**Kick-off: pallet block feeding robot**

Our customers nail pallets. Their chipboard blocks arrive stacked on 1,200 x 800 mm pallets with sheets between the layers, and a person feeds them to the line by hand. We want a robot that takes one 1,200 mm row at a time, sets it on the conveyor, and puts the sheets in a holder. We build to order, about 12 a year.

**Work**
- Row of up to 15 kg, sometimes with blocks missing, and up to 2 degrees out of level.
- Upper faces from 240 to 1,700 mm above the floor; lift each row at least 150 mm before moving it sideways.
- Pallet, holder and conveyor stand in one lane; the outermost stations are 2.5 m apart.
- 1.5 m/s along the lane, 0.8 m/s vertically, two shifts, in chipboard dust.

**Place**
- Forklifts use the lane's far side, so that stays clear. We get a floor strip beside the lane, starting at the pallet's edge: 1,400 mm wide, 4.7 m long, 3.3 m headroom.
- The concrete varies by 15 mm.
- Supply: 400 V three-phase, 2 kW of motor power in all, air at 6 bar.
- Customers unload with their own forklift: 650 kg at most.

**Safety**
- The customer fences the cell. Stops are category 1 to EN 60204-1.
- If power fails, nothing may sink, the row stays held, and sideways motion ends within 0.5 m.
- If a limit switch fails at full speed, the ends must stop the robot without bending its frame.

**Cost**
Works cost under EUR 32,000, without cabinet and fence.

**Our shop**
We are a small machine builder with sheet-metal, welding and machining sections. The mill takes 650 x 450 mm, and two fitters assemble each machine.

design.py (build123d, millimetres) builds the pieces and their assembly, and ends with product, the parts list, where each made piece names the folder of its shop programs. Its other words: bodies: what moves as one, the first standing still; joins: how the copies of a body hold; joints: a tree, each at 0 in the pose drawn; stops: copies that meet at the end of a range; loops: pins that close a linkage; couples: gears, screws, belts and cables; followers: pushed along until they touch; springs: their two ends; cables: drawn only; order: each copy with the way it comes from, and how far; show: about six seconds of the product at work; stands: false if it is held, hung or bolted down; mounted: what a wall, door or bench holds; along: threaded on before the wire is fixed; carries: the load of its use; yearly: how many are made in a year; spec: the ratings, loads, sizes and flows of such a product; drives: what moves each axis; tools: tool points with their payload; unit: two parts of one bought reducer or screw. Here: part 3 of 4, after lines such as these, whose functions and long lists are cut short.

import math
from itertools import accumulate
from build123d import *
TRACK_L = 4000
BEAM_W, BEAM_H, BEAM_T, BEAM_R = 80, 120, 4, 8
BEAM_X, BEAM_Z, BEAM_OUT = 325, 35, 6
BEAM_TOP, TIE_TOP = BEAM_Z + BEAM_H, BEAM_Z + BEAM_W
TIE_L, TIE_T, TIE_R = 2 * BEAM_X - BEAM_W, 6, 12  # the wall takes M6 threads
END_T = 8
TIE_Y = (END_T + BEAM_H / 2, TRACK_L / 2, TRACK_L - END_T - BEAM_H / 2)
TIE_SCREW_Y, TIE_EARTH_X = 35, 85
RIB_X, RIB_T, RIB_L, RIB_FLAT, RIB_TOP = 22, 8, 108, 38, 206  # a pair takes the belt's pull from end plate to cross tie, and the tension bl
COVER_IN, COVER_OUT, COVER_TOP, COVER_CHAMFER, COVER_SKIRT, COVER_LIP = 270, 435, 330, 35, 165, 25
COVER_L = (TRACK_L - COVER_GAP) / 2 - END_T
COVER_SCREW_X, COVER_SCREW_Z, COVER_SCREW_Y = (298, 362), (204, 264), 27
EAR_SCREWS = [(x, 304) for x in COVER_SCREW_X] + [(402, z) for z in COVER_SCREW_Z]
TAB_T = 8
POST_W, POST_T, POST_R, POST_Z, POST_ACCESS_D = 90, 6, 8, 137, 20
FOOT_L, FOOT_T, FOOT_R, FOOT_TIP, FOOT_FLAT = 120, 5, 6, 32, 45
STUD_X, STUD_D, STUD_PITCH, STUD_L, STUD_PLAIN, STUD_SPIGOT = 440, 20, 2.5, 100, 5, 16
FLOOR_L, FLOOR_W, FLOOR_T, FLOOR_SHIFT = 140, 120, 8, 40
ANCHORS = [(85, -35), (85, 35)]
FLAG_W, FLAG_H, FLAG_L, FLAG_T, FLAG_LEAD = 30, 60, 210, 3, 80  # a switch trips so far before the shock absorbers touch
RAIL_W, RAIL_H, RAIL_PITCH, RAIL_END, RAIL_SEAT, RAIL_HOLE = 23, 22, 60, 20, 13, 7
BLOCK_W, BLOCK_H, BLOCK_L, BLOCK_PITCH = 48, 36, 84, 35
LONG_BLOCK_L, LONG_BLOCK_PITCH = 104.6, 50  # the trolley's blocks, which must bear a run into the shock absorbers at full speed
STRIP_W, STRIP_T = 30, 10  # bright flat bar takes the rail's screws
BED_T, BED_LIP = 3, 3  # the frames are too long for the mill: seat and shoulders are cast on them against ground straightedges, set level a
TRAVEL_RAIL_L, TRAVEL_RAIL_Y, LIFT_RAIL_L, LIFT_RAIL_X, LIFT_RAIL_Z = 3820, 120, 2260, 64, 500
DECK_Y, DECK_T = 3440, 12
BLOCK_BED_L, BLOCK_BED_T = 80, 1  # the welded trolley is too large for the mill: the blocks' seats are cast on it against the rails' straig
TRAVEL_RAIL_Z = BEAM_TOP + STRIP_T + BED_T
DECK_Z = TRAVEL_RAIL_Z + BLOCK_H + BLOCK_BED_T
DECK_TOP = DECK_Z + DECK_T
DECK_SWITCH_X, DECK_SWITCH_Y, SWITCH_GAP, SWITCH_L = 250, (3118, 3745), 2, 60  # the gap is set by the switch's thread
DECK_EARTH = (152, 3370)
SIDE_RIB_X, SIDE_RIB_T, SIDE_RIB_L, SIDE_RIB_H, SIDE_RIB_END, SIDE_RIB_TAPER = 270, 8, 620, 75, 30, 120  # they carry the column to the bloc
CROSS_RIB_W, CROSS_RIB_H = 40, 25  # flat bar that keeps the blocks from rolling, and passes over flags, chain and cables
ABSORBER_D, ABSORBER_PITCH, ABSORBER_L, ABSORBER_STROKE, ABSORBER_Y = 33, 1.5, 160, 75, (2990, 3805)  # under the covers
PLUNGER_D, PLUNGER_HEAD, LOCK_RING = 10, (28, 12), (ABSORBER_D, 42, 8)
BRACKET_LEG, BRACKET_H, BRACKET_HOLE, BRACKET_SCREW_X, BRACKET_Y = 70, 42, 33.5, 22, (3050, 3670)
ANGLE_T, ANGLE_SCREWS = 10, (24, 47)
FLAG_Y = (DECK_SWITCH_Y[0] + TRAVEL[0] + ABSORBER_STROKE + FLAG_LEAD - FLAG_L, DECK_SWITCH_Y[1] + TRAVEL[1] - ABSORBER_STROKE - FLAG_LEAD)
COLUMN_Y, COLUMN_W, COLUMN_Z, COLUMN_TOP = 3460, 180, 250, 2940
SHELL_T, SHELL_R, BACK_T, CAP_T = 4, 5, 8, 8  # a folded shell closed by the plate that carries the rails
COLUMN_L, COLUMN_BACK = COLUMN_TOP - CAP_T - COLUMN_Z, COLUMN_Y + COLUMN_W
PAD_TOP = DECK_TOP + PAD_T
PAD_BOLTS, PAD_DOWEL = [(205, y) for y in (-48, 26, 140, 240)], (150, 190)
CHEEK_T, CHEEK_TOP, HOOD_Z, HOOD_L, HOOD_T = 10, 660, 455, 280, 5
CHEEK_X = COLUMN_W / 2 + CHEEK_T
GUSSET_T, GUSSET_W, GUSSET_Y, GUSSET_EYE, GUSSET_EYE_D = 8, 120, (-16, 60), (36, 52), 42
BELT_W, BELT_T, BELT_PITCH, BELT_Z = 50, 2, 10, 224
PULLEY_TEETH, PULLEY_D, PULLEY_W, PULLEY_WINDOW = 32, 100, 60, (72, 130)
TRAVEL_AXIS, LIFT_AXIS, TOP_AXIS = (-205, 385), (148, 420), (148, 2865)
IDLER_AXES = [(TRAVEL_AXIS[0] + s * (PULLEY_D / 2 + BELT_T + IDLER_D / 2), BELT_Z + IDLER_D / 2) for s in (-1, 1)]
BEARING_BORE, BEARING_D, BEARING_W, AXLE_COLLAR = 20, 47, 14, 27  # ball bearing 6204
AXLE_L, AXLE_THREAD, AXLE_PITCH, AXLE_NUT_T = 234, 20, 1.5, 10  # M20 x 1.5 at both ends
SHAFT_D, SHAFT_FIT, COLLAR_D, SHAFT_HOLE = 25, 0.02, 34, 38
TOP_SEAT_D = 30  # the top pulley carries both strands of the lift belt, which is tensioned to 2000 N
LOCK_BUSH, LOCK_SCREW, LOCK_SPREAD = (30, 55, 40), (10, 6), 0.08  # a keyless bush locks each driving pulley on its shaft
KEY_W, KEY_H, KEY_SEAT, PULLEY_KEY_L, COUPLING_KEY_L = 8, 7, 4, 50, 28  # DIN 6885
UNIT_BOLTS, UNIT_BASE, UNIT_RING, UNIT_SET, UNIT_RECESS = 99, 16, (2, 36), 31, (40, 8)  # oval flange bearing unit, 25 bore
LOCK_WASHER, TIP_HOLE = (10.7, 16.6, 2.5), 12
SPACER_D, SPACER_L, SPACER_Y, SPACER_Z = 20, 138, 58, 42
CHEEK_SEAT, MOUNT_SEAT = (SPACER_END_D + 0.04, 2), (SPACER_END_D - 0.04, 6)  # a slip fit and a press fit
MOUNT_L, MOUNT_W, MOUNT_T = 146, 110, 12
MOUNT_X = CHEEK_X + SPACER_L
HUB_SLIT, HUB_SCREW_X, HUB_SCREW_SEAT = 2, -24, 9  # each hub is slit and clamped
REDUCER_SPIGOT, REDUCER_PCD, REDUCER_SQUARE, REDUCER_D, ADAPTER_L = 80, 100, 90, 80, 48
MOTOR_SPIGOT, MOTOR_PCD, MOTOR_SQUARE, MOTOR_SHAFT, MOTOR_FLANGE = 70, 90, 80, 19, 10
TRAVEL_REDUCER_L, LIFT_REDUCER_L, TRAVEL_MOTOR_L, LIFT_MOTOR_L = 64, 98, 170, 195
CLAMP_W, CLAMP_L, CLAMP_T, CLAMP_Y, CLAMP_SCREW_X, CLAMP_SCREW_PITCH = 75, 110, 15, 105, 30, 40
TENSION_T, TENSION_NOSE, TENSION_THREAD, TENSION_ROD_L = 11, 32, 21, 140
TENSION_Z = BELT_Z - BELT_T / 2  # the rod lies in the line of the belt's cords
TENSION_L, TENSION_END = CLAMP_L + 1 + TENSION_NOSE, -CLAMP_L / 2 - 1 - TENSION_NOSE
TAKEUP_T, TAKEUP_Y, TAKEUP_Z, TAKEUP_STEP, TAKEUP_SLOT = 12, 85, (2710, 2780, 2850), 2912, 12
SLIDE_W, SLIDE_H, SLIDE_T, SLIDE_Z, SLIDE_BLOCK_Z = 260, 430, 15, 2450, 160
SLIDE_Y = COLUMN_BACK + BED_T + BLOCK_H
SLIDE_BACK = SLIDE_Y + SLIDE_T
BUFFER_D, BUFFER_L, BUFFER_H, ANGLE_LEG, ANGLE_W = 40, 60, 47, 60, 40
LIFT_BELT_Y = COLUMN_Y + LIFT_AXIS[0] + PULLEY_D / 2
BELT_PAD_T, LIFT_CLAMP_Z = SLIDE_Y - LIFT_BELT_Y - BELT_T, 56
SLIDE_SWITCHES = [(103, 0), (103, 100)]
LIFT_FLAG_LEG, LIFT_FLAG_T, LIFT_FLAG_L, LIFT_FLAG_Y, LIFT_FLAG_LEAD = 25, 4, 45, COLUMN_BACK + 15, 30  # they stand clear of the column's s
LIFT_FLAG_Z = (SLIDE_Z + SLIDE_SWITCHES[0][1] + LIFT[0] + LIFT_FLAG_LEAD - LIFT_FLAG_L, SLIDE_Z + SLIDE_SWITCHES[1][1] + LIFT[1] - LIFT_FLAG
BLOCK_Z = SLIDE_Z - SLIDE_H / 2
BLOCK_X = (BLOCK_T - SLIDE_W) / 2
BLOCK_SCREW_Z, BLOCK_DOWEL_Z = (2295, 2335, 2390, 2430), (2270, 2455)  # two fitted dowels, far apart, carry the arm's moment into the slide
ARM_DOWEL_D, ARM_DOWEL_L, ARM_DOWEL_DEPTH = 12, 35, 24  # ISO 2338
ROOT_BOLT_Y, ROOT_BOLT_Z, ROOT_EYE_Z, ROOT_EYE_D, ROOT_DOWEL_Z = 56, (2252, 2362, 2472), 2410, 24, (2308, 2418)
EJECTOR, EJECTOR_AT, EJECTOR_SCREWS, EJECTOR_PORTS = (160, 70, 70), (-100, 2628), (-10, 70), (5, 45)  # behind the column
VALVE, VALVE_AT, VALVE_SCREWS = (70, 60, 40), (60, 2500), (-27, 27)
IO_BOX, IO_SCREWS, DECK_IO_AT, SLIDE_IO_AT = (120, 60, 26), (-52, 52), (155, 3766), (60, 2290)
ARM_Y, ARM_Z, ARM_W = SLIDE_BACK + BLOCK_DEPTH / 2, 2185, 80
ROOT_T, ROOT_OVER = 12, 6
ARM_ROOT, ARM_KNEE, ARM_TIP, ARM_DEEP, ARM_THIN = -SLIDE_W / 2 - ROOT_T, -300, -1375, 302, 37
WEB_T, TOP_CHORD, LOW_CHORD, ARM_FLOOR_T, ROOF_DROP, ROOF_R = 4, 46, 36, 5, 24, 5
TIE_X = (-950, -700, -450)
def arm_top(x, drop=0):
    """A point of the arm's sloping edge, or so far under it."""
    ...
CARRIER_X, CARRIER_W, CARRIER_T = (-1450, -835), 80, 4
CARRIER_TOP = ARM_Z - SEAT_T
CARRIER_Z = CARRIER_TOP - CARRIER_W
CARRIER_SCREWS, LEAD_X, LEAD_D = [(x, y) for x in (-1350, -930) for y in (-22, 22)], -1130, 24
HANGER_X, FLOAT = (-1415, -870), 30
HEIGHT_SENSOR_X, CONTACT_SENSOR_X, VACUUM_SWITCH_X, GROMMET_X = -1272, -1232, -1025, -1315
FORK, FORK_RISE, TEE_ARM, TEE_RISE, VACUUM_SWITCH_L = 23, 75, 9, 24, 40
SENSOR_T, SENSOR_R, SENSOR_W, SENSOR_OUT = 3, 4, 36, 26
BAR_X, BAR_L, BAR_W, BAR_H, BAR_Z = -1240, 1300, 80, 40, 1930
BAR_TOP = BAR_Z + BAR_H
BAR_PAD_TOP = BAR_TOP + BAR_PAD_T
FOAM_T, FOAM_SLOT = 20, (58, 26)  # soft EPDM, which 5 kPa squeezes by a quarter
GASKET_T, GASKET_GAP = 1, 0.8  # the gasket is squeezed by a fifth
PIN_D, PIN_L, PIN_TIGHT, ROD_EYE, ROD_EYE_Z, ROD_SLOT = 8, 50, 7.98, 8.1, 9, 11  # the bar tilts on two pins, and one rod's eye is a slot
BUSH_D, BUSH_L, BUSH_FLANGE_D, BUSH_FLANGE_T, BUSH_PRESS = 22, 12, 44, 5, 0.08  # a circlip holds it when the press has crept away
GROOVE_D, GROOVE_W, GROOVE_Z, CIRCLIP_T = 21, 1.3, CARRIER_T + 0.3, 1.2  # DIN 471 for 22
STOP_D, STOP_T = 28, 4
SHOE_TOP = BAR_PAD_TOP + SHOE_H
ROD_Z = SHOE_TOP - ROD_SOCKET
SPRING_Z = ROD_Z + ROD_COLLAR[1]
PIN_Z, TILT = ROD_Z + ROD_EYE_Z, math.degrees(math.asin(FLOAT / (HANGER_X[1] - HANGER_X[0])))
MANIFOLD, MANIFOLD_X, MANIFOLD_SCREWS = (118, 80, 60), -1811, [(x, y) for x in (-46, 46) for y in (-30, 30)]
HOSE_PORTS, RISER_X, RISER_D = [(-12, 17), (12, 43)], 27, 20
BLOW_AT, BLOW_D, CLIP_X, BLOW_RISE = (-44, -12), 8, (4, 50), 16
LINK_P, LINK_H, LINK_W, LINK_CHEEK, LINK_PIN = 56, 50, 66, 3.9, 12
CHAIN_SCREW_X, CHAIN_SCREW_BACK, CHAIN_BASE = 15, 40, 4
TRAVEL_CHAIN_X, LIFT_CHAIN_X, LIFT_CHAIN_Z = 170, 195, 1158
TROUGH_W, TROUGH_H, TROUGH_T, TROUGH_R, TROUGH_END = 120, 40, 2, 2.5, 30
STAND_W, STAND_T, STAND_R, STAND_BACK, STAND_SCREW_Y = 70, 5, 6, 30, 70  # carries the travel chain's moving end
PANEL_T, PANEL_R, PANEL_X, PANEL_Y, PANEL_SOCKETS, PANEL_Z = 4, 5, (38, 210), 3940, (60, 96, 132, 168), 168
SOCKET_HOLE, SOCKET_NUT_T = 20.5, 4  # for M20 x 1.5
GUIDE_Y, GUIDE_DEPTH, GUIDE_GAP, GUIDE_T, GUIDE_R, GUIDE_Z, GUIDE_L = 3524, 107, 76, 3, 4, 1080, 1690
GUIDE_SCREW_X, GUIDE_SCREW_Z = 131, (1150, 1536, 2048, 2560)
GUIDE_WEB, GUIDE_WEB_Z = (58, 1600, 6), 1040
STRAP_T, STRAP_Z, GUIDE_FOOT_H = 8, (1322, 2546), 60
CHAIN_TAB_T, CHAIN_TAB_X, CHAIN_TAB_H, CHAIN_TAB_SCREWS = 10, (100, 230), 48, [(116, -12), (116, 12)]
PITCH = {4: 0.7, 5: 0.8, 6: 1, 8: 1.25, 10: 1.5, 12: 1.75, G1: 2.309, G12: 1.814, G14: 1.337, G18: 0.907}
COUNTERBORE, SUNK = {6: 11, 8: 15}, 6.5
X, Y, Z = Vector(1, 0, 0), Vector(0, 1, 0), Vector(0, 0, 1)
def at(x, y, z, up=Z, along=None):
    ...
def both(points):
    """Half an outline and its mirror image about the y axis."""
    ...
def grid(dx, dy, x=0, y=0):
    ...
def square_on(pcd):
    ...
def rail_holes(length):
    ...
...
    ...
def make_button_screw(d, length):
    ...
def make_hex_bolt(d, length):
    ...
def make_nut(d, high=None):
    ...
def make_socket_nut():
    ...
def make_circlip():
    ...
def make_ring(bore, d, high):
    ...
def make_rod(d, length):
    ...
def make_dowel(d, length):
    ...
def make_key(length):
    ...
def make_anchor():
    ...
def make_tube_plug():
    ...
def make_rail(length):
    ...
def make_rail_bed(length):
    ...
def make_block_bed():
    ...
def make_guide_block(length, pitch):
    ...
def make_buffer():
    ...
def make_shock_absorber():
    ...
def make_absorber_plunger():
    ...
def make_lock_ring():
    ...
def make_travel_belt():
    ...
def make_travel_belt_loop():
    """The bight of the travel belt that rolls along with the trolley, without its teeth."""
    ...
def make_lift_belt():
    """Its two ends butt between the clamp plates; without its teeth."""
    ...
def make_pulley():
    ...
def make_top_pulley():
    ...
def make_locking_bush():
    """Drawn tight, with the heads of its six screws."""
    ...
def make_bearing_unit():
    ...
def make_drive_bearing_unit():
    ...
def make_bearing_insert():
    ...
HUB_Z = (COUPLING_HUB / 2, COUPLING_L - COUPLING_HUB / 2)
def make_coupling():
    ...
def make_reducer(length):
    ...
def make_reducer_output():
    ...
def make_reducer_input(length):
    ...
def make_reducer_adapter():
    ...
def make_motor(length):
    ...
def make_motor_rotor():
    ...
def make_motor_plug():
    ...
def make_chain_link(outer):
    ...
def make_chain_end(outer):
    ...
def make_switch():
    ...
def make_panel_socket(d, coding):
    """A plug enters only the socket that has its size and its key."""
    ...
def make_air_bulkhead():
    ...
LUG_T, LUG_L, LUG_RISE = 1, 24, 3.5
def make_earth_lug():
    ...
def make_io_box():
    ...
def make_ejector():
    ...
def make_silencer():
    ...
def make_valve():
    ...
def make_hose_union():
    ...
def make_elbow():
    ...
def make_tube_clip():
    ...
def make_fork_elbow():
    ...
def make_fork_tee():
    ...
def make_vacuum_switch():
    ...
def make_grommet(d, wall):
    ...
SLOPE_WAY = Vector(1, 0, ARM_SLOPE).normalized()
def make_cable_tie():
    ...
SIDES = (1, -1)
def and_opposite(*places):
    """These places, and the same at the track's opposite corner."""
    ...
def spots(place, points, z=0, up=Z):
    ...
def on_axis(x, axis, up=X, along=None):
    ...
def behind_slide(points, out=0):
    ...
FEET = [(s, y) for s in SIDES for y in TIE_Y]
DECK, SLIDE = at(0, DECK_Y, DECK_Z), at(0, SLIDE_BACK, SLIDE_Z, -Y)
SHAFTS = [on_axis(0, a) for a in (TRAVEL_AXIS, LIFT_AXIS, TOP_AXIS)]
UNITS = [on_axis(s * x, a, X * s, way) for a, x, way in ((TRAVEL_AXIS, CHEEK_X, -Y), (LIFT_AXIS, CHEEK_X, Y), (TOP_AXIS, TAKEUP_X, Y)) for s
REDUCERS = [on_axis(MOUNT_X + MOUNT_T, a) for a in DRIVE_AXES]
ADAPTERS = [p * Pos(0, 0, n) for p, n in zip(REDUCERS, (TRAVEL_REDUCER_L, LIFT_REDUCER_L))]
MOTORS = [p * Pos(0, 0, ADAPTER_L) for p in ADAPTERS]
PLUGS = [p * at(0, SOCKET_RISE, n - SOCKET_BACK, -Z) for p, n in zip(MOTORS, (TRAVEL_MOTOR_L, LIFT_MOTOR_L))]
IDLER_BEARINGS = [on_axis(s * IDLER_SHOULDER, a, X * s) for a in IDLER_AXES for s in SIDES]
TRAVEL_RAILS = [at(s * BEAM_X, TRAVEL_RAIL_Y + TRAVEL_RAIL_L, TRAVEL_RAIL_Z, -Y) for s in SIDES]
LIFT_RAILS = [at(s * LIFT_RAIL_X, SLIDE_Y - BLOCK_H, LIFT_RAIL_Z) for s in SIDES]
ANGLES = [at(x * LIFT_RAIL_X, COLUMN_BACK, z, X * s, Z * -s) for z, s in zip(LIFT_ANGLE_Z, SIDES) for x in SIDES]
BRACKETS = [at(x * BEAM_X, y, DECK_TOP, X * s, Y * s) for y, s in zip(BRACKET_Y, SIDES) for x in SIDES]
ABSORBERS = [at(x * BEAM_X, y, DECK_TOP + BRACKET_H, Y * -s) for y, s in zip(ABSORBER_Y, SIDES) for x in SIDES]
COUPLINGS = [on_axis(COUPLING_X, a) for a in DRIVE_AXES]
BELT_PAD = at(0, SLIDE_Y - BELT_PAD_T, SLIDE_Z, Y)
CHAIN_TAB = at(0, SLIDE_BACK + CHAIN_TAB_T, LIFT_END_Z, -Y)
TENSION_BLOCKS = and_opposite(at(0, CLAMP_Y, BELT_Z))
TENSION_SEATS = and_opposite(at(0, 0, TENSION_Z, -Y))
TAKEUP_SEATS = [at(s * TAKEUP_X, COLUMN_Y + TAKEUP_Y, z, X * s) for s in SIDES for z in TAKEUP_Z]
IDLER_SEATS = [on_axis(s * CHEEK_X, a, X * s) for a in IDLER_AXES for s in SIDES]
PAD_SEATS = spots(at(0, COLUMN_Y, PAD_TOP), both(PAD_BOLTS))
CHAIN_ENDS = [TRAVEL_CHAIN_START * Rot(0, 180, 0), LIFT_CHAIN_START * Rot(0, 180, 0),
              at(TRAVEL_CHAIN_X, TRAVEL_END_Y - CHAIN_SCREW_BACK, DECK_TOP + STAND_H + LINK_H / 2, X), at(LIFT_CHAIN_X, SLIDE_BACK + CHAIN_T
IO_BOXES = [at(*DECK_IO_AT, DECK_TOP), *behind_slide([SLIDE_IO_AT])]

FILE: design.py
SWITCHES = spots(at(0, DECK_Y, TIE_TOP + FLAG_H + SWITCH_GAP), DECK_SWITCHES) + [at(x, LIFT_FLAG_Y + SWITCH_GAP, SLIDE_Z + z, Y) for x, z in SLIDE_SWITCHES]
SENSORS = [at(HEIGHT_SENSOR_X, ARM_Y - CARRIER_W / 2 - SENSOR_OUT, CARRIER_Z - 48), at(CONTACT_SENSOR_X, ARM_Y, CARRIER_Z - 15)]
MANIFOLD_AT = at(MANIFOLD_X, ARM_Y, BAR_PAD_TOP + GASKET_GAP)
UNIONS = [MANIFOLD_AT * at(MANIFOLD[0] / 2, y, z, X) for y, z in HOSE_PORTS]
PANEL_PLACES = [at(x, PANEL_Y + PANEL_T, PANEL_Z, Y) for x in PANEL_SOCKETS]
LUGS = [at(TIE_EARTH_X, TIE_Y[2] - TIE_SCREW_Y, TIE_TOP, Z, -Y), at(*DECK_EARTH, DECK_TOP, Z, -Y)]
BUSHES = [at(x, ARM_Y, z, up) for z, up in ((CARRIER_TOP, -Z), (CARRIER_Z, Z)) for x in HANGER_X]
FORK_TEE = at(VACUUM_SWITCH_X, ARM_Y, BAR_TOP + FORK_RISE)
EYE_X, EYE_Z, EYE_Y = CHEEK_X + GUSSET_EYE[0], PAD_TOP + GUSSET_EYE[1], [COLUMN_Y + y + GUSSET_T / 2 for y in GUSSET_Y]

PLACES = {
    "Beam": [at(s * BEAM_X, TRACK_L + BEAM_OUT, BEAM_Z + BEAM_H / 2, -Y) for s in SIDES],
    "Cross tie": [at(-TIE_L / 2, y, BEAM_Z + BEAM_W / 2, X) for y in TIE_Y],
    "Rail strip": [Pos(0, 0, -BED_T - STRIP_T / 2) * p for p in TRAVEL_RAILS],
    "End plate": and_opposite(at(0, END_T, 0, -Y)),
    "Tension rib": and_opposite(*[at(s * RIB_X - RIB_T / 2, END_T, TIE_TOP, X) for s in SIDES]),
    "Foot bracket": [at(s * (BEAM_X + BEAM_W / 2), y, BEAM_Z, X * s, Y * s) for s, y in FEET],
    "Floor plate": [at(s * STUD_X, y, 0, Z, X * s) for s, y in FEET],
    "Levelling stud": [at(s * STUD_X, y, FLOOR_T) for s, y in FEET],
    "Levelling nut": [at(s * STUD_X, y, z) for z in (BEAM_Z - HEXAGON[20][2], BEAM_Z + FOOT_T) for s, y in FEET],
    "Anchor": [at(s * (STUD_X + dx), y + dy, FLOOR_T) for s, y in FEET for dx, dy in ANCHORS],
    "Tube plug": and_opposite(*[at(s * BEAM_X, -BEAM_OUT, BEAM_Z + BEAM_H / 2, -Y) for s in SIDES]),
    "Limit flag": [at(DECK_SWITCH_X, y + FLAG_L, TIE_TOP + FLAG_H / 2, -Y) for y in FLAG_Y],
    "Cover post": and_opposite(at(0, (TRACK_L + POST_W) / 2, 0, -Y)),
    "Right cover": and_opposite(at(0, END_T + COVER_L, 0, -Y)),
    "Left cover": and_opposite(at(0, TRACK_L - END_T, 0, -Y)),
    "Cover tab": and_opposite(at(0, END_T + TAB_T, 0, -Y)) + and_opposite(at(0, TRACK_L - END_T, 0, -Y)),
    "Ear screw": and_opposite(*[at(x, 0, z, -Y) for x, z in both(EAR_SCREWS)]),
    "Cover screw": and_opposite(*[at(x, TRACK_L / 2 + s * COVER_SCREW_Y, COVER_TOP) for s in SIDES for x in COVER_SCREW_X], *[at(COVER_OUT, TRACK_L / 2 + s * COVER_SCREW_Y, z, X) for s in SIDES for z in COVER_SCREW_Z]),
    "Travel rail bed": TRAVEL_RAILS,
    "Travel rail": TRAVEL_RAILS,
    "Travel rail screw": [p * at(0, RAIL_SEAT, s, Y) for p in TRAVEL_RAILS for s in rail_holes(TRAVEL_RAIL_L)],
    "Chain trough": [at(TRAVEL_CHAIN_X, y - TIE_SCREW_Y + TROUGH_END, TIE_TOP, -Y) for y in TIE_Y[1:]],
    "Trough screw": [at(TRAVEL_CHAIN_X + s * CHAIN_SCREW_X, y + way * TIE_SCREW_Y, TIE_TOP + TROUGH_T) for y, way in zip(TIE_Y, (1, 1, -1)) for s in SIDES],
    "Socket panel": [at(PANEL_X[0], PANEL_Y, TIE_TOP, X)],
    "Panel screw": [at(TRAVEL_CHAIN_X + s * CHAIN_SCREW_X, TIE_Y[2] + TIE_SCREW_Y, TIE_TOP + PANEL_T) for s in SIDES],
    "Air bulkhead": PANEL_PLACES[:1],
    "Signal socket": PANEL_PLACES[1:2],
    "Travel socket": PANEL_PLACES[2:3],
    "Lift socket": PANEL_PLACES[3:],
    "Socket nut": [at(x, PANEL_Y, PANEL_Z, -Y) for x in PANEL_SOCKETS],
    "Earth lug": LUGS,
    "Earth screw": [p * Pos(0, 0, LUG_T) for p in LUGS],
    "Travel belt": [at(0, TRACK_L / 2, BELT_Z - BELT_T, X)],
    "Tension block": TENSION_BLOCKS,
    "Clamp plate": [p * at(0, 0, -BELT_T, X) for p in TENSION_BLOCKS] + [at(0, LIFT_BELT_Y, SLIDE_Z + s * LIFT_CLAMP_Z, -X, Z) for s in SIDES],
    "Tension block screw": [q for p in TENSION_BLOCKS for q in spots(p, clamp_screws(), TENSION_T - SUNK)],
    "Tension rod": [p * Pos(0, 0, TENSION_ROD_L - CLAMP_Y - TENSION_END - TENSION_THREAD + 3) for p in TENSION_SEATS],
    "Tension washer": TENSION_SEATS,
    "Tension nut": [p * Pos(0, 0, WASHER[12][2] + k * HEXAGON[12][2]) for k in (0, 1) for p in TENSION_SEATS],

    "Long guide block": [at(x, DECK_Y + y, TRAVEL_RAIL_Z, -Y) for x, y in DECK_BLOCKS],
    "Guide block": [at(x, SLIDE_Y - BLOCK_H, SLIDE_Z + z) for x, z in SLIDE_BLOCKS],
    "Trolley deck": [DECK],
    "Side rib": [at(x, DECK_Y, DECK_Z, X) for x in (SIDE_RIB_X, -SIDE_RIB_X - SIDE_RIB_T)],
    "Cross rib": [at(-SIDE_RIB_X, y, DECK_Z - CROSS_RIB_H / 2, X) for y in CROSS_RIB_Y],
    "Block bed": spots(DECK, DECK_BLOCKS),
    "Deck screw": spots(DECK, DECK_BLOCK_SCREWS, DECK_T),
    "Absorber bracket": BRACKETS,
    "Shock absorber": ABSORBERS,
    "Absorber plunger": ABSORBERS,
    "Lock ring": [p * at(x, BRACKET_H, 0, way) for x, way in ((0, -X), (ANGLE_T, X)) for p in BRACKETS],

    "Chain stand": [at(TRAVEL_CHAIN_X - STAND_W / 2, STAND_Y, DECK_TOP, X)],
    "Stand screw": [at(x, y, DECK_TOP + STAND_T) for x, y in STAND_SCREWS],
    "Buffer angle": ANGLES,
    "Angle screw": [p * at(s, ANGLE_T, x, Y) for p in BRACKETS for s, x in BRACKET_SCREWS] + [p * at(s, ANGLE_T, 0, Y) for p in ANGLES for s in ANGLE_SCREWS],
    "Buffer": [p * at(0, BUFFER_H, 0, -X) for p in ANGLES],
    "Limit switch": SWITCHES,
    "Switch nut": spots(DECK, DECK_SWITCHES, DECK_T) + behind_slide([(x, SLIDE_Z + z) for x, z in SLIDE_SWITCHES]) + [at(HEIGHT_SENSOR_X, ARM_Y - CARRIER_W / 2 - SENSOR_OUT, CARRIER_Z + SENSOR_T), at(CONTACT_SENSOR_X, ARM_Y, CARRIER_Z, -Z)],
    "Signal box": IO_BOXES,
    "Box screw": [p * Pos(s, 0, IO_BOX[2]) for p in IO_BOXES for s in IO_SCREWS],
    "Dowel": spots(at(0, COLUMN_Y, DECK_Z), both([PAD_DOWEL])) + [at(-SLIDE_W / 2 + 14, ARM_Y + y, z, -X) for y, z in ROOT_DOWELS] + spots(SLIDE, BELT_PAD_DOWELS),
    "Foot pad": [at(0, COLUMN_Y, DECK_TOP), at(0, COLUMN_Y, PAD_TOP, -Z, -X)],
    "Column washer": PAD_SEATS,
    "Column bolt": [p * Pos(0, 0, WASHER[12][2]) for p in PAD_SEATS],
    "Right cheek": [at(COLUMN_W / 2, COLUMN_Y, 0, X)],
    "Left cheek": [at(-CHEEK_X, COLUMN_Y, 0, X)],
    "Hood": [at(0, COLUMN_Y - HOOD_L / 2, HOOD_Z)],
    "Gusset": [at(s * CHEEK_X, COLUMN_Y + y + (s > 0) * GUSSET_T, PAD_TOP, Y * -s, X * s) for s in SIDES for y in GUSSET_Y],
    "Gusset grommet": [at(EYE_X, y + s * GUSSET_T / 2, EYE_Z, Y * s) for y, s in zip(EYE_Y, (-1, 1))],
    "Column shell": [at(0, COLUMN_Y, COLUMN_Z)],
    "Column back": [at(0, COLUMN_BACK, COLUMN_Z, -Y)],
    "Column cap": [at(0, COLUMN_Y, COLUMN_TOP - CAP_T)],
    "Nut strip": [at(s * (COLUMN_W / 2 - SHELL_T), COLUMN_Y + TAKEUP_Y, TAKEUP_Z[1], X * -s) for s in SIDES],
    "Takeup plate": [at(x, COLUMN_Y, 0, X) for x in (COLUMN_W / 2, -TAKEUP_X)],
    "Washer": TAKEUP_SEATS,
    "Hex bolt": [p * Pos(0, 0, WASHER[10][2]) for p in TAKEUP_SEATS],
    "Draw screw": spots(at(0, COLUMN_Y, COLUMN_TOP), DRAW_SCREWS),
    "Lift flag": [at(COLUMN_W / 2, LIFT_FLAG_Y, z, Z, -Y) for z in LIFT_FLAG_Z],
    "Lift rail bed": LIFT_RAILS,
    "Lift rail": LIFT_RAILS,
    "Lift rail screw": [at(x, COLUMN_BACK + BED_T + RAIL_SEAT, z, Y) for x, z in LIFT_RAIL_SCREWS],
    "Guide web": [at(COLUMN_W / 2, GUIDE_Y + GUIDE_DEPTH - GUIDE_T, GUIDE_WEB_Z, -Y)],
    "Guide inner wall": [at(LIFT_CHAIN_X - GUIDE_GAP / 2, GUIDE_Y, GUIDE_Z)],
    "Guide outer wall": [at(LIFT_CHAIN_X + GUIDE_GAP / 2, GUIDE_Y, GUIDE_Z, X)],
    "Guide strap": [at(LIFT_CHAIN_X, GUIDE_Y, z) for z in STRAP_Z],
    "Guide foot": [at(LIFT_CHAIN_X, GUIDE_Y, GUIDE_Z, -Y)],
    "Guide screw": [at(GUIDE_SCREW_X, GUIDE_Y + GUIDE_DEPTH, z, Y) for z in GUIDE_SCREW_Z],

    "Drive shaft": SHAFTS[:2],
    "Top shaft": SHAFTS[2:],
    "Pulley": SHAFTS[:2],
    "Locking bush": [p * at(0, 0, LOCK_SCREW[1] - PULLEY_W / 2, -Z) for p in SHAFTS[:2]],
    "Top pulley": SHAFTS[2:],
    "Pulley key": [SHAFTS[2] * at(0, TOP_KEY_FLOOR, PULLEY_KEY[0], Y, Z)],
    "Coupling key": [p * at(0, KEY_FLOOR, COUPLING_KEY[0], Y, Z) for p in SHAFTS[:2]],
    "Top sleeve": [SHAFTS[2] * at(0, 0, -PULLEY_W / 2, -Z)],
    "Drive bearing unit": UNITS[:4],
    "Drive bearing insert": UNITS[:4],
    "Bearing unit": UNITS[4:],
    "Bearing insert": UNITS[4:],
    "Insert set screw": [p * at((SHAFT_D - SHAFT_FIT) / 2 + 5, 0, UNIT_SET, X) for p in UNITS],
    "Unit washer": [q for p in UNITS for q in spots(p, unit_bolts((0, 0)), UNIT_BASE)],
    "Unit screw": [q for p in UNITS for q in spots(p, unit_bolts((0, 0)), UNIT_BASE + LOCK_WASHER[2])],
    "Coupling": COUPLINGS,
    "Coupling screw": [p * at(HUB_SCREW_X, HUB_SCREW_SEAT, z, Y) for p in COUPLINGS for z in HUB_Z],
    "Spacer": [q for a in DRIVE_AXES for q in spots(on_axis(CHEEK_X, a), grid(SPACER_Y, SPACER_Z), -CHEEK_SEAT[1])],
    "Reducer mount": [on_axis(MOUNT_X, a) for a in DRIVE_AXES],
    "Spacer screw": [q for p in REDUCERS for q in spots(p, grid(SPACER_Y, SPACER_Z))],
    "Reducer screw": [q for p in REDUCERS for q in spots(p, square_on(REDUCER_PCD), -MOUNT_T, -Z)],
    "Motor screw": [q for p in MOTORS for q in spots(p, square_on(MOTOR_PCD), MOTOR_FLANGE)],
    "Hub set screw": [p * at(MOTOR_SHAFT / 2 + 10, 0, ADAPTER_L / 2, X) for p in ADAPTERS],
    "Motor plug": PLUGS,
    **{f"{axis} {part}": [places[k]] for k, axis in enumerate(("Travel", "Lift")) for part, places in (("reducer", REDUCERS), ("reducer input", REDUCERS), ("reducer output", REDUCERS), ("reducer adapter", ADAPTERS), ("motor", MOTORS), ("motor rotor", MOTORS))},
    "Idler": [on_axis(0, a) for a in IDLER_AXES],
    "Idler axle": [on_axis(0, a) for a in IDLER_AXES],
    "Idler bearing inner": IDLER_BEARINGS,
    "Idler bearing outer": IDLER_BEARINGS,
    "Idler sleeve": [p * Pos(0, 0, BEARING_W) for p in IDLER_BEARINGS],
    "Idler washer": IDLER_SEATS,
    "Idler nut": [p * Pos(0, 0, WASHER[20][2]) for p in IDLER_SEATS],
    "Travel belt loop": [at(0, COLUMN_Y, 0, X)],
    "Lift belt": [on_axis(0, (LIFT_AXIS[0], (LIFT_AXIS[1] + TOP_AXIS[1]) / 2))],
    "Inner link": TRAVEL_CHAIN[::2] + LIFT_CHAIN[::2],
    "Outer link": TRAVEL_CHAIN[1::2] + LIFT_CHAIN[1::2],
    "Outer chain end": CHAIN_ENDS[:3],
    "Inner chain end": CHAIN_ENDS[3:],
    "Chain screw": [p * at(CHAIN_SCREW_BACK, CHAIN_BASE - LINK_H / 2, s * CHAIN_SCREW_X, Y) for p in CHAIN_ENDS for s in SIDES],

    "Slide plate": [SLIDE],
    "Slide screw": spots(SLIDE, SLIDE_BLOCK_SCREWS, SUNK, -Z),
    "Belt pad": [BELT_PAD],
    "Lift clamp screw": spots(BELT_PAD, LIFT_CLAMP_SCREWS, BELT_PAD_T - SUNK),
    "Belt pad screw": spots(SLIDE, BELT_PAD_SCREWS, 0, -Z),
    "Chain tab": [CHAIN_TAB],
    "Tab screw": spots(CHAIN_TAB, CHAIN_TAB_SCREWS, 0, -Z),
    "Arm block": [at(-SLIDE_W / 2, ARM_Y, BLOCK_Z, X)],
    "Arm dowel": [at(BLOCK_X, SLIDE_Y + ARM_DOWEL_L, z, -Y) for z in BLOCK_DOWEL_Z],
    "Arm block screw": [at(BLOCK_X, SLIDE_Y, z, -Y) for z in BLOCK_SCREW_Z],
    "Ejector": [at(EJECTOR_AT[0], SLIDE_BACK, EJECTOR_AT[1])],
    "Ejector screw": behind_slide([(EJECTOR_AT[0] + s, EJECTOR_AT[1]) for s in EJECTOR_SCREWS], EJECTOR[2]),
    "Silencer": [at(EJECTOR_AT[0] - EJECTOR[0] / 2, SLIDE_BACK + EJECTOR[2] / 2, EJECTOR_AT[1], -X)],
    "Valve": [at(VALVE_AT[0], SLIDE_BACK, VALVE_AT[1])],
    "Valve screw": behind_slide([(VALVE_AT[0] + s, VALVE_AT[1]) for s in VALVE_SCREWS], VALVE[2]),
    "Arm root": [at(ARM_ROOT, ARM_Y, ARM_Z, X)],
    "Root screw": [at(ARM_ROOT, ARM_Y + y, z, -X) for y, z in ROOT_BOLTS],
    "Arm web": [at(0, ARM_Y + y, ARM_Z, -Y) for y in (WEB_T - ARM_W / 2, ARM_W / 2)],
    "Arm floor": [at(0, ARM_Y, ARM_Z)],
    "Arm roof": [at(0, ARM_Y + ARM_W / 2 - WEB_T, ARM_Z, -Y)],
    "Carrier seat": [at(0, ARM_Y, CARRIER_TOP)],
    "Root grommet": [at(ARM_ROOT + ROOT_T, ARM_Y, ROOT_EYE_Z, X)],
    "Floor grommet": [at(LEAD_X, ARM_Y, ARM_Z, -Z)],
    "Cable tie": [at(x, ARM_Y, ARM_Z + arm_top(x)[1], SLOPE_WAY, Y) for x in TIE_X],
    "Carrier": [at(CARRIER_X[0], ARM_Y, CARRIER_Z, X)],
    "Carrier screw": spots(at(0, ARM_Y, CARRIER_TOP - CARRIER_T), CARRIER_SCREWS, 0, -Z),
    "Hanger bush": BUSHES,
    "Circlip": [p * Pos(0, 0, GROOVE_Z + (GROOVE_W - CIRCLIP_T) / 2) * Rot(0, 0, 180 * (k % 2 == 0)) for k, p in enumerate(BUSHES)],
    "Sensor bracket": [at(HEIGHT_SENSOR_X + SENSOR_W / 2, ARM_Y - CARRIER_W / 2, CARRIER_Z, -X, -Y)],
    "Sensor screw": [at(HEIGHT_SENSOR_X + s, ARM_Y - CARRIER_W / 2 - SENSOR_T, CARRIER_Z + SENSOR_SCREW_Z, -Y) for s in SENSOR_SCREWS],
    "Distance sensor": SENSORS,
    "Carrier grommet": [at(GROMMET_X, ARM_Y - CARRIER_W / 2, CARRIER_Z + GROMMET_Z, -Y)],

    "Hanger spring": [at(x, ARM_Y, SPRING_Z) for x in HANGER_X],
    "Hanger rod": [at(HANGER_X[0], ARM_Y, ROD_Z)],
    "Slotted rod": [at(HANGER_X[1], ARM_Y, ROD_Z)],
    "Hanger shoe": [at(x, ARM_Y, BAR_PAD_TOP) for x in HANGER_X],
    "Hanger pin": [at(x, ARM_Y + PIN_L / 2, PIN_Z, -Y) for x in HANGER_X],
    "Shoe screw": [at(x + s, ARM_Y, SHOE_TOP - SHOE_SCREW_HEAD) for x in HANGER_X for s, y in SHOE_SCREWS],
    "Stop washer": [at(x, ARM_Y, CARRIER_TOP + BUSH_FLANGE_T) for x in HANGER_X],
    "Stop screw": [at(x, ARM_Y, CARRIER_TOP + BUSH_FLANGE_T + STOP_T) for x in HANGER_X],
    "Vacuum bar": [at(BAR_X, ARM_Y, BAR_Z, X)],
    "Foam pad": [at(BAR_X, ARM_Y, BAR_Z - k * FOAM_T) for k in (1, 2)],
    "End cap": [at(BAR_X + s * BAR_L / 2, ARM_Y, BAR_Z + BAR_H / 2, X * s) for s in SIDES],
    "Shoe pad": [at(x, ARM_Y, BAR_TOP) for x in HANGER_X],
    "Manifold pad": [at(MANIFOLD_X, ARM_Y, BAR_TOP)],
    "Manifold gasket": [at(MANIFOLD_X, ARM_Y, BAR_PAD_TOP)],
    "Manifold": [MANIFOLD_AT],
    "Manifold screw": spots(MANIFOLD_AT, MANIFOLD_SCREWS, MANIFOLD[2]),
    "Hose union": UNIONS,
    "Elbow": spots(MANIFOLD_AT, [BLOW_AT], MANIFOLD[2]),
    "Tube clip": spots(MANIFOLD_AT, [(x, BLOW_AT[1]) for x in CLIP_X], MANIFOLD[2]),
    "Fork elbow": [at(VACUUM_SWITCH_X + s * FORK, ARM_Y, BAR_TOP, Z, X * -s) for s in SIDES],
    "Fork tee": [FORK_TEE],
    "Vacuum switch": [FORK_TEE * Pos(0, 0, TEE_RISE)],
}


def placed(name, piece):
    return [place * piece for place in PLACES[name]]


if __name__ == "__main__":
    assembly = Compound(children=[
        *placed("Beam", make_beam()),  # Beam
        *placed("Cross tie", make_cross_tie()),  # Cross tie
        *placed("Rail strip", make_rail_strip()),  # Rail strip
        *placed("End plate", make_end_plate()),  # End plate
        *placed("Tension rib", make_tension_rib()),  # Tension rib
        *placed("Foot bracket", make_foot_bracket()),  # Foot bracket
        *placed("Floor plate", make_floor_plate()),  # Floor plate
        *placed("Levelling stud", make_levelling_stud()),  # Levelling stud
        *placed("Levelling nut", make_nut(20)),  # Levelling nut
        *placed("Anchor", make_anchor()),  # Anchor
        *placed("Tube plug", make_tube_plug()),  # Tube plug
        *placed("Limit flag", make_limit_flag()),  # Limit flag
        *placed("Cover post", make_cover_post()),  # Cover post
        *placed("Right cover", make_right_cover()),  # Right cover
        *placed("Left cover", make_left_cover()),  # Left cover
        *placed("Cover tab", make_cover_tab()),  # Cover tab
        *placed("Ear screw", make_button_screw(8, 16)),  # Ear screw
        *placed("Cover screw", make_button_screw(6, 8)),  # Cover screw
        *placed("Travel rail bed", make_rail_bed(TRAVEL_RAIL_L)),  # Travel rail bed
        *placed("Travel rail", make_rail(TRAVEL_RAIL_L)),  # Travel rail
        *placed("Travel rail screw", make_cap_screw(6, 25)),  # Travel rail screw
        *placed("Chain trough", make_chain_trough()),  # Chain trough
        *placed("Trough screw", make_button_screw(6, 8)),  # Trough screw
        *placed("Socket panel", make_socket_panel()),  # Socket panel
        *placed("Panel screw", make_button_screw(6, 10)),  # Panel screw
        *placed("Air bulkhead", make_air_bulkhead()),  # Air bulkhead
        *placed("Signal socket", make_panel_socket(17, 90)),  # Signal socket
        *placed("Travel socket", make_panel_socket(23, 90)),  # Travel socket
        *placed("Lift socket", make_panel_socket(23, 210)),  # Lift socket
        *placed("Socket nut", make_socket_nut()),  # Socket nut
        *placed("Earth lug", make_earth_lug()),  # Earth lug
        *placed("Earth screw", make_button_screw(6, 8)),  # Earth screw
        *placed("Travel belt", make_travel_belt()),  # Travel belt
        *placed("Tension block", make_tension_block()),  # Tension block
        *placed("Clamp plate", make_clamp_plate()),  # Clamp plate
        *placed("Tension block screw", make_cap_screw(6, 20)),  # Tension block screw
        *placed("Tension rod", make_rod(12, TENSION_ROD_L)),  # Tension rod
        *placed("Tension washer", make_ring(*WASHER[12])),  # Tension washer
        *placed("Tension nut", make_nut(12)),  # Tension nut
        *placed("Long guide block", make_guide_block(LONG_BLOCK_L, LONG_BLOCK_PITCH)),  # Long guide block
        *placed("Guide block", make_guide_block(BLOCK_L, BLOCK_PITCH)),  # Guide block
        *placed("Trolley deck", make_trolley_deck()),  # Trolley deck
        *placed("Side rib", make_side_rib()),  # Side rib
        *placed("Cross rib", make_cross_rib()),  # Cross rib
        *placed("Block bed", make_block_bed()),  # Block bed
        *placed("Deck screw", make_cap_screw(6, 20)),  # Deck screw
        *placed("Absorber bracket", make_absorber_bracket()),  # Absorber bracket
        *placed("Shock absorber", make_shock_absorber()),  # Shock absorber
        *placed("Absorber plunger", make_absorber_plunger()),  # Absorber plunger
        *placed("Lock ring", make_lock_ring()),  # Lock ring
        *placed("Chain stand", make_chain_stand()),  # Chain stand
        *placed("Stand screw", make_cap_screw(6, 16)),  # Stand screw
        *placed("Buffer angle", make_buffer_angle()),  # Buffer angle
        *placed("Angle screw", make_cap_screw(8, 20)),  # Angle screw
        *placed("Buffer", make_buffer()),  # Buffer
        *placed("Limit switch", make_switch()),  # Limit switch
        *placed("Switch nut", make_nut(12, 6)),  # Switch nut
        *placed("Signal box", make_io_box()),  # Signal box
        *placed("Box screw", make_cap_screw(5, 35)),  # Box screw
        *placed("Dowel", make_dowel(10, 24)),  # Dowel
        *placed("Foot pad", make_foot_pad()),  # Foot pad
        *placed("Column washer", make_ring(*WASHER[12])),  # Column washer
        *placed("Column bolt", make_hex_bolt(12, 30)),  # Column bolt
        *placed("Right cheek", make_right_cheek()),  # Right cheek
        *placed("Left cheek", make_left_cheek()),  # Left cheek
        *placed("Hood", make_hood()),  # Hood
        *placed("Gusset", make_gusset()),  # Gusset
        *placed("Gusset grommet", make_grommet(GUSSET_EYE_D, GUSSET_T)),  # Gusset grommet
        *placed("Column shell", make_column_shell()),  # Column shell
        *placed("Column back", make_column_back()),  # Column back
        *placed("Column cap", make_column_cap()),  # Column cap
        *placed("Nut strip", make_nut_strip()),  # Nut strip
        *placed("Takeup plate", make_takeup_plate()),  # Takeup plate
        *placed("Washer", make_ring(*WASHER[10])),  # Washer
        *placed("Hex bolt", make_hex_bolt(10, 30)),  # Hex bolt
        *placed("Draw screw", make_cap_screw(6, 40)),  # Draw screw
        *placed("Lift flag", make_lift_flag()),  # Lift flag
        *placed("Lift rail bed", make_rail_bed(LIFT_RAIL_L)),  # Lift rail bed
        *placed("Lift rail", make_rail(LIFT_RAIL_L)),  # Lift rail
        *placed("Lift rail screw", make_cap_screw(6, 25)),  # Lift rail screw
        *placed("Guide web", make_guide_web()),  # Guide web
        *placed("Guide inner wall", make_guide_inner_wall()),  # Guide inner wall
        *placed("Guide outer wall", make_guide_outer_wall()),  # Guide outer wall
        *placed("Guide strap", make_guide_strap()),  # Guide strap
        *placed("Guide foot", make_guide_foot()),  # Guide foot
        *placed("Guide screw", make_button_screw(6, 10)),  # Guide screw
        *placed("Drive shaft", make_drive_shaft()),  # Drive shaft
        *placed("Top shaft", make_top_shaft()),  # Top shaft
        *placed("Pulley", make_pulley()),  # Pulley
        *placed("Locking bush", make_locking_bush()),  # Locking bush
        *placed("Top pulley", make_top_pulley()),  # Top pulley
        *placed("Pulley key", make_key(PULLEY_KEY_L)),  # Pulley key
        *placed("Coupling key", make_key(COUPLING_KEY_L)),  # Coupling key
        *placed("Top sleeve", make_top_sleeve()),  # Top sleeve
        *placed("Drive bearing unit", make_drive_bearing_unit()),  # Drive bearing unit
        *placed("Drive bearing insert", make_bearing_insert()),  # Drive bearing insert
        *placed("Bearing unit", make_bearing_unit()),  # Bearing unit
        *placed("Bearing insert", make_bearing_insert()),  # Bearing insert
        *placed("Insert set screw", make_rod(6, 5)),  # Insert set screw
        *placed("Unit washer", make_ring(*LOCK_WASHER)),  # Unit washer
        *placed("Unit screw", make_cap_screw(10, 30)),  # Unit screw
        *placed("Coupling", make_coupling()),  # Coupling
        *placed("Coupling screw", make_cap_screw(8, 25)),  # Coupling screw
        *placed("Spacer", make_spacer()),  # Spacer
        *placed("Reducer mount", make_reducer_mount()),  # Reducer mount
        *placed("Spacer screw", make_cap_screw(8, 160)),  # Spacer screw
        *placed("Reducer screw", make_cap_screw(6, 20)),  # Reducer screw
        *placed("Motor screw", make_cap_screw(6, 20)),  # Motor screw
        *placed("Hub set screw", make_rod(6, 10)),  # Hub set screw
        *placed("Motor plug", make_motor_plug()),  # Motor plug
        *placed("Travel reducer", make_reducer(TRAVEL_REDUCER_L)),  # Travel reducer
        *placed("Travel reducer input", make_reducer_input(TRAVEL_REDUCER_L)),  # Travel reducer input
        *placed("Travel reducer output", make_reducer_output()),  # Travel reducer output
        *placed("Travel reducer adapter", make_reducer_adapter()),  # Travel reducer adapter
        *placed("Travel motor", make_motor(TRAVEL_MOTOR_L)),  # Travel motor
        *placed("Travel motor rotor", make_motor_rotor()),  # Travel motor rotor
        *placed("Lift reducer", make_reducer(LIFT_REDUCER_L)),  # Lift reducer
        *placed("Lift reducer input", make_reducer_input(LIFT_REDUCER_L)),  # Lift reducer input
        *placed("Lift reducer output", make_reducer_output()),  # Lift reducer output
        *placed("Lift reducer adapter", make_reducer_adapter()),  # Lift reducer adapter
        *placed("Lift motor", make_motor(LIFT_MOTOR_L)),  # Lift motor
        *placed("Lift motor rotor", make_motor_rotor()),  # Lift motor rotor
        *placed("Idler", make_idler()),  # Idler
        *placed("Idler axle", make_idler_axle()),  # Idler axle
        *placed("Idler bearing inner", make_ring(BEARING_BORE, 28.6, BEARING_W)),  # Idler bearing inner
        *placed("Idler bearing outer", make_ring(29.2, BEARING_D, BEARING_W)),  # Idler bearing outer
        *placed("Idler sleeve", make_idler_sleeve()),  # Idler sleeve
        *placed("Idler washer", make_ring(*WASHER[20])),  # Idler washer
        *placed("Idler nut", make_nut(20, AXLE_NUT_T)),  # Idler nut
        *placed("Travel belt loop", make_travel_belt_loop()),  # Travel belt loop
        *placed("Lift belt", make_lift_belt()),  # Lift belt
        *placed("Inner link", make_chain_link(False)),  # Inner link
        *placed("Outer link", make_chain_link(True)),  # Outer link
        *placed("Outer chain end", make_chain_end(True)),  # Outer chain end
        *placed("Inner chain end", make_chain_end(False)),  # Inner chain end
        *placed("Chain screw", make_button_screw(6, 12)),  # Chain screw
        *placed("Slide plate", make_slide_plate()),  # Slide plate
        *placed("Slide screw", make_cap_screw(6, 16)),  # Slide screw
        *placed("Belt pad", make_belt_pad()),  # Belt pad
        *placed("Lift clamp screw", make_cap_screw(6, 25)),  # Lift clamp screw
        *placed("Belt pad screw", make_cap_screw(8, 30)),  # Belt pad screw
        *placed("Chain tab", make_chain_tab()),  # Chain tab
        *placed("Tab screw", make_cap_screw(6, 20)),  # Tab screw
        *placed("Arm block", make_arm_block()),  # Arm block
        *placed("Arm dowel", make_dowel(ARM_DOWEL_D, ARM_DOWEL_L)),  # Arm dowel
        *placed("Arm block screw", make_cap_screw(10, 35)),  # Arm block screw
        *placed("Ejector", make_ejector()),  # Ejector
        *placed("Ejector screw", make_cap_screw(6, 80)),  # Ejector screw
        *placed("Silencer", make_silencer()),  # Silencer
        *placed("Valve", make_valve()),  # Valve
        *placed("Valve screw", make_cap_screw(5, 50)),  # Valve screw
        *placed("Arm root", make_arm_root()),  # Arm root
        *placed("Root screw", make_cap_screw(10, 35)),  # Root screw
        *placed("Arm web", make_arm_web()),  # Arm web
        *placed("Arm floor", make_arm_floor()),  # Arm floor
        *placed("Arm roof", make_arm_roof()),  # Arm roof
        *placed("Carrier seat", make_carrier_seat()),  # Carrier seat
        *placed("Root grommet", make_grommet(ROOT_EYE_D, ROOT_T)),  # Root grommet
        *placed("Floor grommet", make_grommet(LEAD_D, ARM_FLOOR_T)),  # Floor grommet
        *placed("Cable tie", make_cable_tie()),  # Cable tie
        *placed("Carrier", make_carrier()),  # Carrier
        *placed("Carrier screw", make_cap_screw(8, 16)),  # Carrier screw
        *placed("Hanger bush", make_hanger_bush()),  # Hanger bush
        *placed("Circlip", make_circlip()),  # Circlip
        *placed("Sensor bracket", make_sensor_bracket()),  # Sensor bracket
        *placed("Sensor screw", make_button_screw(4, 8)),  # Sensor screw
        *placed("Distance sensor", make_switch()),  # Distance sensor
        *placed("Carrier grommet", make_grommet(GROMMET_D, CARRIER_T)),  # Carrier grommet
        *placed("Hanger spring", make_hanger_spring()),  # Hanger spring
        *placed("Hanger rod", make_hanger_rod()),  # Hanger rod
        *placed("Slotted rod", make_slotted_rod()),  # Slotted rod
        *placed("Hanger shoe", make_hanger_shoe()),  # Hanger shoe
        *placed("Hanger pin", make_dowel(PIN_D, PIN_L)),  # Hanger pin
        *placed("Shoe screw", make_cap_screw(6, 30)),  # Shoe screw
        *placed("Stop washer", make_stop_washer()),  # Stop washer
        *placed("Stop screw", make_cap_screw(8, 20)),  # Stop screw
        *placed("Vacuum bar", make_vacuum_bar()),  # Vacuum bar
        *placed("Foam pad", make_foam_pad()),  # Foam pad
        *placed("End cap", make_end_cap()),  # End cap
        *placed("Shoe pad", make_shoe_pad()),  # Shoe pad
        *placed("Manifold pad", make_manifold_pad()),  # Manifold pad
        *placed("Manifold gasket", make_manifold_gasket()),  # Manifold gasket
        *placed("Manifold", make_manifold()),  # Manifold
        *placed("Manifold screw", make_cap_screw(6, 70)),  # Manifold screw
        *placed("Hose union", make_hose_union()),  # Hose union
        *placed("Elbow", make_elbow()),  # Elbow
        *placed("Tube clip", make_tube_clip()),  # Tube clip
        *placed("Fork elbow", make_fork_elbow()),  # Fork elbow
        *placed("Fork tee", make_fork_tee()),  # Fork tee

        *placed("Vacuum switch", make_vacuum_switch()),  # Vacuum switch
    ])


# ---------------------------------------------------------------- the product
def copies(piece, first=1, last=None):
    """The names of a piece's copies, all or from first to last."""
    return [f"{piece}-{k}" for k in range(first, (last or len(PLACES[piece])) + 1)]


def one(piece, k=1):
    return [f"{piece}-{k}"]


def every(*pieces):
    return [name for piece in pieces for name in copies(piece)]


def xyz(vector):
    return [round(v, 3) for v in Vector(vector)]


def put(names, way=Z, travel=60):
    return {"put": names, "from": xyz(way), "travel": travel}


def put_along(names, *moves):
    return {"put": names, "path": [xyz(move) for move in moves]}


def group(name, first, *steps):
    return {"group": name, "steps": [{"put": first}, *steps]}


def fasten(piece, first=1, last=None, travel=40):
    """Steps that bring copies in along their own z, one step for each direction."""
    ways = {}
    for name in copies(piece, first, last):
        ways.setdefault(tuple(xyz(Plane(PLACES[piece][int(name.rpartition("-")[2]) - 1]).z_dir)), []).append(name)
    return [put(names, way, travel) for way, names in ways.items()]


def joins(how, firsts, seconds):
    """Each of firsts to the second beside it in the list, or all to a single one."""
    return [[a, b, how] for a, b in zip(firsts, seconds * len(firsts) if len(seconds) == 1 else seconds)]


def thread(male, d, pitch, a, b):
    return {"male": male, "d": d, "pitch": pitch, "from": xyz(a), "to": xyz(b)}


def tapped(points, d, a, b):
    return [thread(False, d, PITCH[d], (x, y, a), (x, y, b)) for x, y in points]


def unit(name, finish, grams, material="steel", threads=()):
    return {"bought": name, "finish": finish, "material": material, "grams": grams, **({"threads": list(threads)} if threads else {})}


def male(d, pitch, a, b):
    return [thread(True, d, pitch, (0, 0, a), (0, 0, b))]


STEEL, STRONG_STEEL, C45 = "mild steel S235", "structural steel S355", "steel C45"
SHEET_ALU, ALU, PROFILE_ALU = "aluminium 5052-H32", "aluminium 6061-T6", "aluminium 6063-T6"
GREEN, ZINC, BRIGHT, BLACK = "#1f7a35 paint", "zinc steel", "aluminium", "black plastic"
MADE = {
    (STEEL, GREEN): ["Beam", "Cross tie", "Rail strip", "End plate", "Tension rib", "Foot bracket", "Limit flag", "Cover post", "Right cover", "Left cover", "Cover tab", "Chain trough", "Socket panel", "Absorber bracket", "Chain stand", "Buffer angle",
                     "Foot pad", "Right cheek", "Left cheek", "Hood", "Gusset", "Column shell", "Column back", "Column cap", "Nut strip", "Lift flag", "Guide web", "Side rib"],
    (STRONG_STEEL, GREEN): ["Trolley deck", "Cross rib"],
    (STEEL, ZINC): ["Floor plate", "Levelling stud", "Takeup plate", "Chain tab", "Spacer", "Top sleeve", "Idler sleeve", "Stop washer"],
    (C45, ZINC): ["Drive shaft", "Top shaft", "Idler axle"],
    (SHEET_ALU, BRIGHT): ["Guide inner wall", "Guide outer wall", "Guide strap", "Guide foot", "Arm root", "Arm web", "Arm floor", "Arm roof", "Carrier seat", "Sensor bracket", "End cap", "Shoe pad", "Manifold pad"],
    (ALU, BRIGHT): ["Tension block", "Clamp plate", "Reducer mount", "Idler", "Belt pad", "Arm block", "Hanger shoe", "Manifold"],
    (ALU, "black anodised"): ["Slide plate"],
    (PROFILE_ALU, BRIGHT): ["Carrier", "Vacuum bar"],
    ("stainless steel 303", "stainless steel"): ["Hanger rod", "Slotted rod"],
    ("spring steel", "blackened steel"): ["Hanger spring"],
    ("acetal (POM)", "grey plastic"): ["Hanger bush"],
    ("rubber NBR", "black rubber"): ["Manifold gasket"],
    ("foam", "#2b2b2e foam"): ["Foam pad"],
}
THREADS = {name: {"threads": threads} for name, threads in {
    "Levelling stud": male(STUD_D, STUD_PITCH, STUD_L, STUD_PLAIN),
    "Idler axle": [t for s in SIDES for t in male(BEARING_BORE, AXLE_PITCH, s * AXLE_L / 2, s * (AXLE_L / 2 - AXLE_THREAD))],
    "Tension block": [thread(False, 12, PITCH[12], (0, TENSION_END, TENSION_Z - BELT_Z), (0, TENSION_END + TENSION_THREAD, TENSION_Z - BELT_Z))],
    "Trolley deck": [thread(False, 12, 1, (x, y, 0), (x, y, DECK_T)) for x, y in DECK_SWITCHES],
    "Slide plate": [thread(False, 12, 1, (x, y, 0), (x, y, SLIDE_T)) for x, y in SLIDE_SWITCHES],
    "Sensor bracket": [thread(False, 12, 1, (SENSOR_OUT, 0, SENSOR_W / 2), (SENSOR_OUT, SENSOR_T, SENSOR_W / 2))],
    "Carrier": [thread(False, 12, 1, (0, 0, CONTACT_SENSOR_X - CARRIER_X[0]), (0, CARRIER_T, CONTACT_SENSOR_X - CARRIER_X[0]))],
}.items()}
STANDARD = {  # screws without a lock nut or lock washer go in with medium threadlocker, which no join names; the 6204 bearings are ordered with seals (2RS)
    "Levelling nut": "ISO4032 M20", "Ear screw": "ISO7380 M8x16", "Cover screw": "ISO7380 M6x8", "Earth screw": "ISO7380 M6x8", "Travel rail screw": "ISO4762 M6x25",
    "Lift rail screw": "ISO4762 M6x25", "Trough screw": "ISO7380 M6x8", "Panel screw": "ISO7380 M6x10", "Tension block screw": "ISO4762 M6x20", "Tension rod": "ROD M12x140",
    "Tension washer": "ISO7089 M12", "Tension nut": "ISO4032 M12", "Deck screw": "ISO4762 M6x20", "Angle screw": "ISO4762 M8x20", "Switch nut": "ISO4035 M12x1",
    "Box screw": "ISO4762 M5x35", "Dowel": "ISO2338 10x24", "Column washer": "ISO7089 M12", "Column bolt": "ISO4017 M12x30", "Stand screw": "ISO4762 M6x16",
    "Washer": "ISO7089 M10", "Hex bolt": "ISO4017 M10x30", "Draw screw": "ISO4762 M6x40", "Guide screw": "ISO7380 M6x10", "Insert set screw": "ISO4026 M6x5",
    "Hub set screw": "ISO4026 M6x10", "Unit screw": "ISO4762 M10x30", "Spacer screw": "ISO4762 M8x160", "Reducer screw": "ISO4762 M6x20", "Motor screw": "ISO4762 M6x20",
    "Idler bearing inner": "BEARING 6204", "Idler bearing outer": "BEARING 6204", "Chain screw": "ISO7380 M6x12", "Slide screw": "ISO4762 M6x16", "Lift clamp screw": "ISO4762 M6x25",
    "Tab screw": "ISO4762 M6x20", "Arm dowel": "ISO2338 12x35", "Arm block screw": "ISO4762 M10x35", "Ejector screw": "ISO4762 M6x80", "Valve screw": "ISO4762 M5x50", "Root screw": "ISO4762 M10x35",
    "Carrier screw": "ISO4762 M8x16", "Sensor screw": "ISO7380 M4x8", "Hanger pin": "ISO2338 8x50", "Shoe screw": "ISO4762 M6x30", "Stop screw": "ISO4762 M8x20",
    "Coupling screw": "ISO4762 M8x25", "Belt pad screw": "ISO4762 M8x30", "Manifold screw": "ISO4762 M6x70", "Idler washer": "ISO7089 M20", "Idler nut": "ISO4035 M20x1.5",
}
CHAIN, TRAVEL_BELT = "energy chain, pitch 56, 50 x 35 inside, with swivelling end brackets", "toothed belt 50 AT10, open length, high-flex steel cords"
BEARING_UNIT, DRIVE_BEARING_UNIT = "oval flange bearing unit FYTB 25", "oval flange bearing unit 25 with centring spigot 60"
ABSORBER, BED = "hydraulic shock absorber M33 x 1.5, stroke 75, 300 J, with return spring", "steel-filled epoxy levelling resin"
INSERT_THREAD = [thread(False, 6, 1, (17, 0, UNIT_SET), (SHAFT_D / 2, 0, UNIT_SET))]
UNITS_BOUGHT = {
    "Anchor": unit("wedge anchor M12 with nut and washer", ZINC, 50),
    "Tube plug": unit("ribbed plug for tube 120 x 80", BLACK, 55, "LDPE"),
    "Travel rail": unit(f"profile rail HGR25 x {TRAVEL_RAIL_L}", "steel", 12200),
    "Lift rail": unit(f"profile rail HGR25 x {LIFT_RAIL_L}", "steel", 7250),
    "Travel rail bed": unit(f"{BED}, cast {TRAVEL_RAIL_L} long", "dark grey plastic", 660, "resin"),
    "Lift rail bed": unit(f"{BED}, cast {LIFT_RAIL_L} long", "dark grey plastic", 390, "resin"),
    "Block bed": unit(f"{BED}, cast {BLOCK_BED_L} long", "dark grey plastic", 6, "resin"),
    "Shock absorber": unit(ABSORBER, "blackened steel", 700, threads=male(ABSORBER_D, ABSORBER_PITCH, 0, -ABSORBER_L)),
    "Absorber plunger": unit(ABSORBER, "chrome", 130),
    "Lock ring": unit("slotted lock ring M33 x 1.5", "blackened steel", 30, threads=[thread(False, ABSORBER_D, ABSORBER_PITCH, (0, 0, 0), (0, 0, LOCK_RING[2]))]),
    "Long guide block": unit("long ball guide block HGL25HA with double wipers", "steel", 570, threads=[thread(False, 6, 1, (x, BLOCK_H, z), (x, BLOCK_H - 10, z)) for x, z in grid(BLOCK_PITCH / 2, LONG_BLOCK_PITCH / 2)]),
    "Guide block": unit("ball guide block HGL25CA with double wipers", "steel", 420, threads=[thread(False, 6, 1, (x, BLOCK_H, z), (x, BLOCK_H - 10, z)) for x, z in grid(BLOCK_PITCH / 2, BLOCK_PITCH / 2)]),
    "Buffer": unit("rubber buffer 40 x 60 with M8 stud", "black rubber", 100, "rubber NR", male(8, 1.25, 0, -10)),
    "Travel belt": unit(TRAVEL_BELT, "#e8e6de plastic", 1150, "TPU"),
    "Travel belt loop": unit(TRAVEL_BELT, "#e8e6de plastic", 100, "TPU"),  # one belt with the straight one, which is drawn on under the bight
    "Lift belt": unit("toothed belt 50 AT10, open length 5210, steel cords", "#e8e6de plastic", 1500, "TPU"),
    "Pulley": unit("flanged timing pulley 32 AT10 x 50, bored 55 H8 for a locking bush", BRIGHT, 850, "aluminium"),
    "Locking bush": unit("self-centring keyless locking bush 30 x 55, 600 N m, clamped by its six screws", "steel", 480),
    "Top pulley": unit(f"flanged timing pulley 32 AT10 x 50, bore {TOP_SEAT_D} H7 with keyway", BRIGHT, 1065, "aluminium"),
    "Pulley key": unit(f"parallel key DIN 6885 8 x 7 x {PULLEY_KEY_L}", "steel", 21),
    "Coupling key": unit(f"parallel key DIN 6885 8 x 7 x {COUPLING_KEY_L}", "steel", 12),
    "Bearing unit": unit(BEARING_UNIT, "black paint", 470, "cast iron"),
    "Bearing insert": unit(BEARING_UNIT, "steel", 150, threads=INSERT_THREAD),
    "Drive bearing unit": unit(DRIVE_BEARING_UNIT, "black paint", 490, "cast iron"),
    "Drive bearing insert": unit(DRIVE_BEARING_UNIT, "steel", 150, threads=INSERT_THREAD),
    "Unit washer": unit("wedge-lock washer pair M10", ZINC, 2),
    "Circlip": {**unit("circlip DIN 471 22 x 1.2", "blackened steel", 1.5, "spring steel"), "flexible": True},
    "Coupling": unit("backlash-free jaw coupling size 28, 160 N m rated and 320 peak, steel clamping hubs with keyed bores 25", "blackened steel", 1700,
                     threads=[thread(False, 8, PITCH[8], (HUB_SCREW_X, -HUB_SLIT / 2, z), (HUB_SCREW_X, -19, z)) for z in HUB_Z]),
    "Motor plug": unit("servo plug M23, keyed", "nickel", 120, "zinc", [thread(False, 23, 1, (0, 0, 0), (0, 0, 11))]),
    **{name: unit(CHAIN, BLACK, 55, "PA6-GF30") for name in ("Inner link", "Outer link", "Inner chain end", "Outer chain end")},
    "Limit switch": unit("inductive switch M12 x 1, 24 V, 4 mm", "nickel", 30, "brass", male(12, 1, 0, SWITCH_L - 5)),
    "Distance sensor": unit("optical distance sensor M12 x 1, 24 V", "blackened steel", 30, "brass", male(12, 1, 0, SWITCH_L - 5)),
    "Vacuum switch": unit("vacuum switch 24 V with plug-in stem 10", BLACK, 20, "PBT-GF30"),
    **{name: unit(f"panel socket {kind}, thread M20 x 1.5", "nickel", grams, "zinc", male(20, 1.5, 0, -12))
       for name, kind, grams in (("Signal socket", "M17 for 24 V and fieldbus", 50), ("Travel socket", "M23 for a servo, coding 1", 70), ("Lift socket", "M23 for a servo, coding 2", 70))},
    "Air bulkhead": unit("push-in bulkhead union for tube 12, thread M20 x 1.5", "nickel", 70, "brass", male(20, 1.5, 0, -12)),
    "Socket nut": unit("toothed lock nut M20 x 1.5", "nickel", 6, "brass", [thread(False, 20, 1.5, (0, 0, 0), (0, 0, SOCKET_NUT_T))]),
    "Earth lug": unit("ring terminal M6 for 6 mm2", "nickel", 3, "copper"),
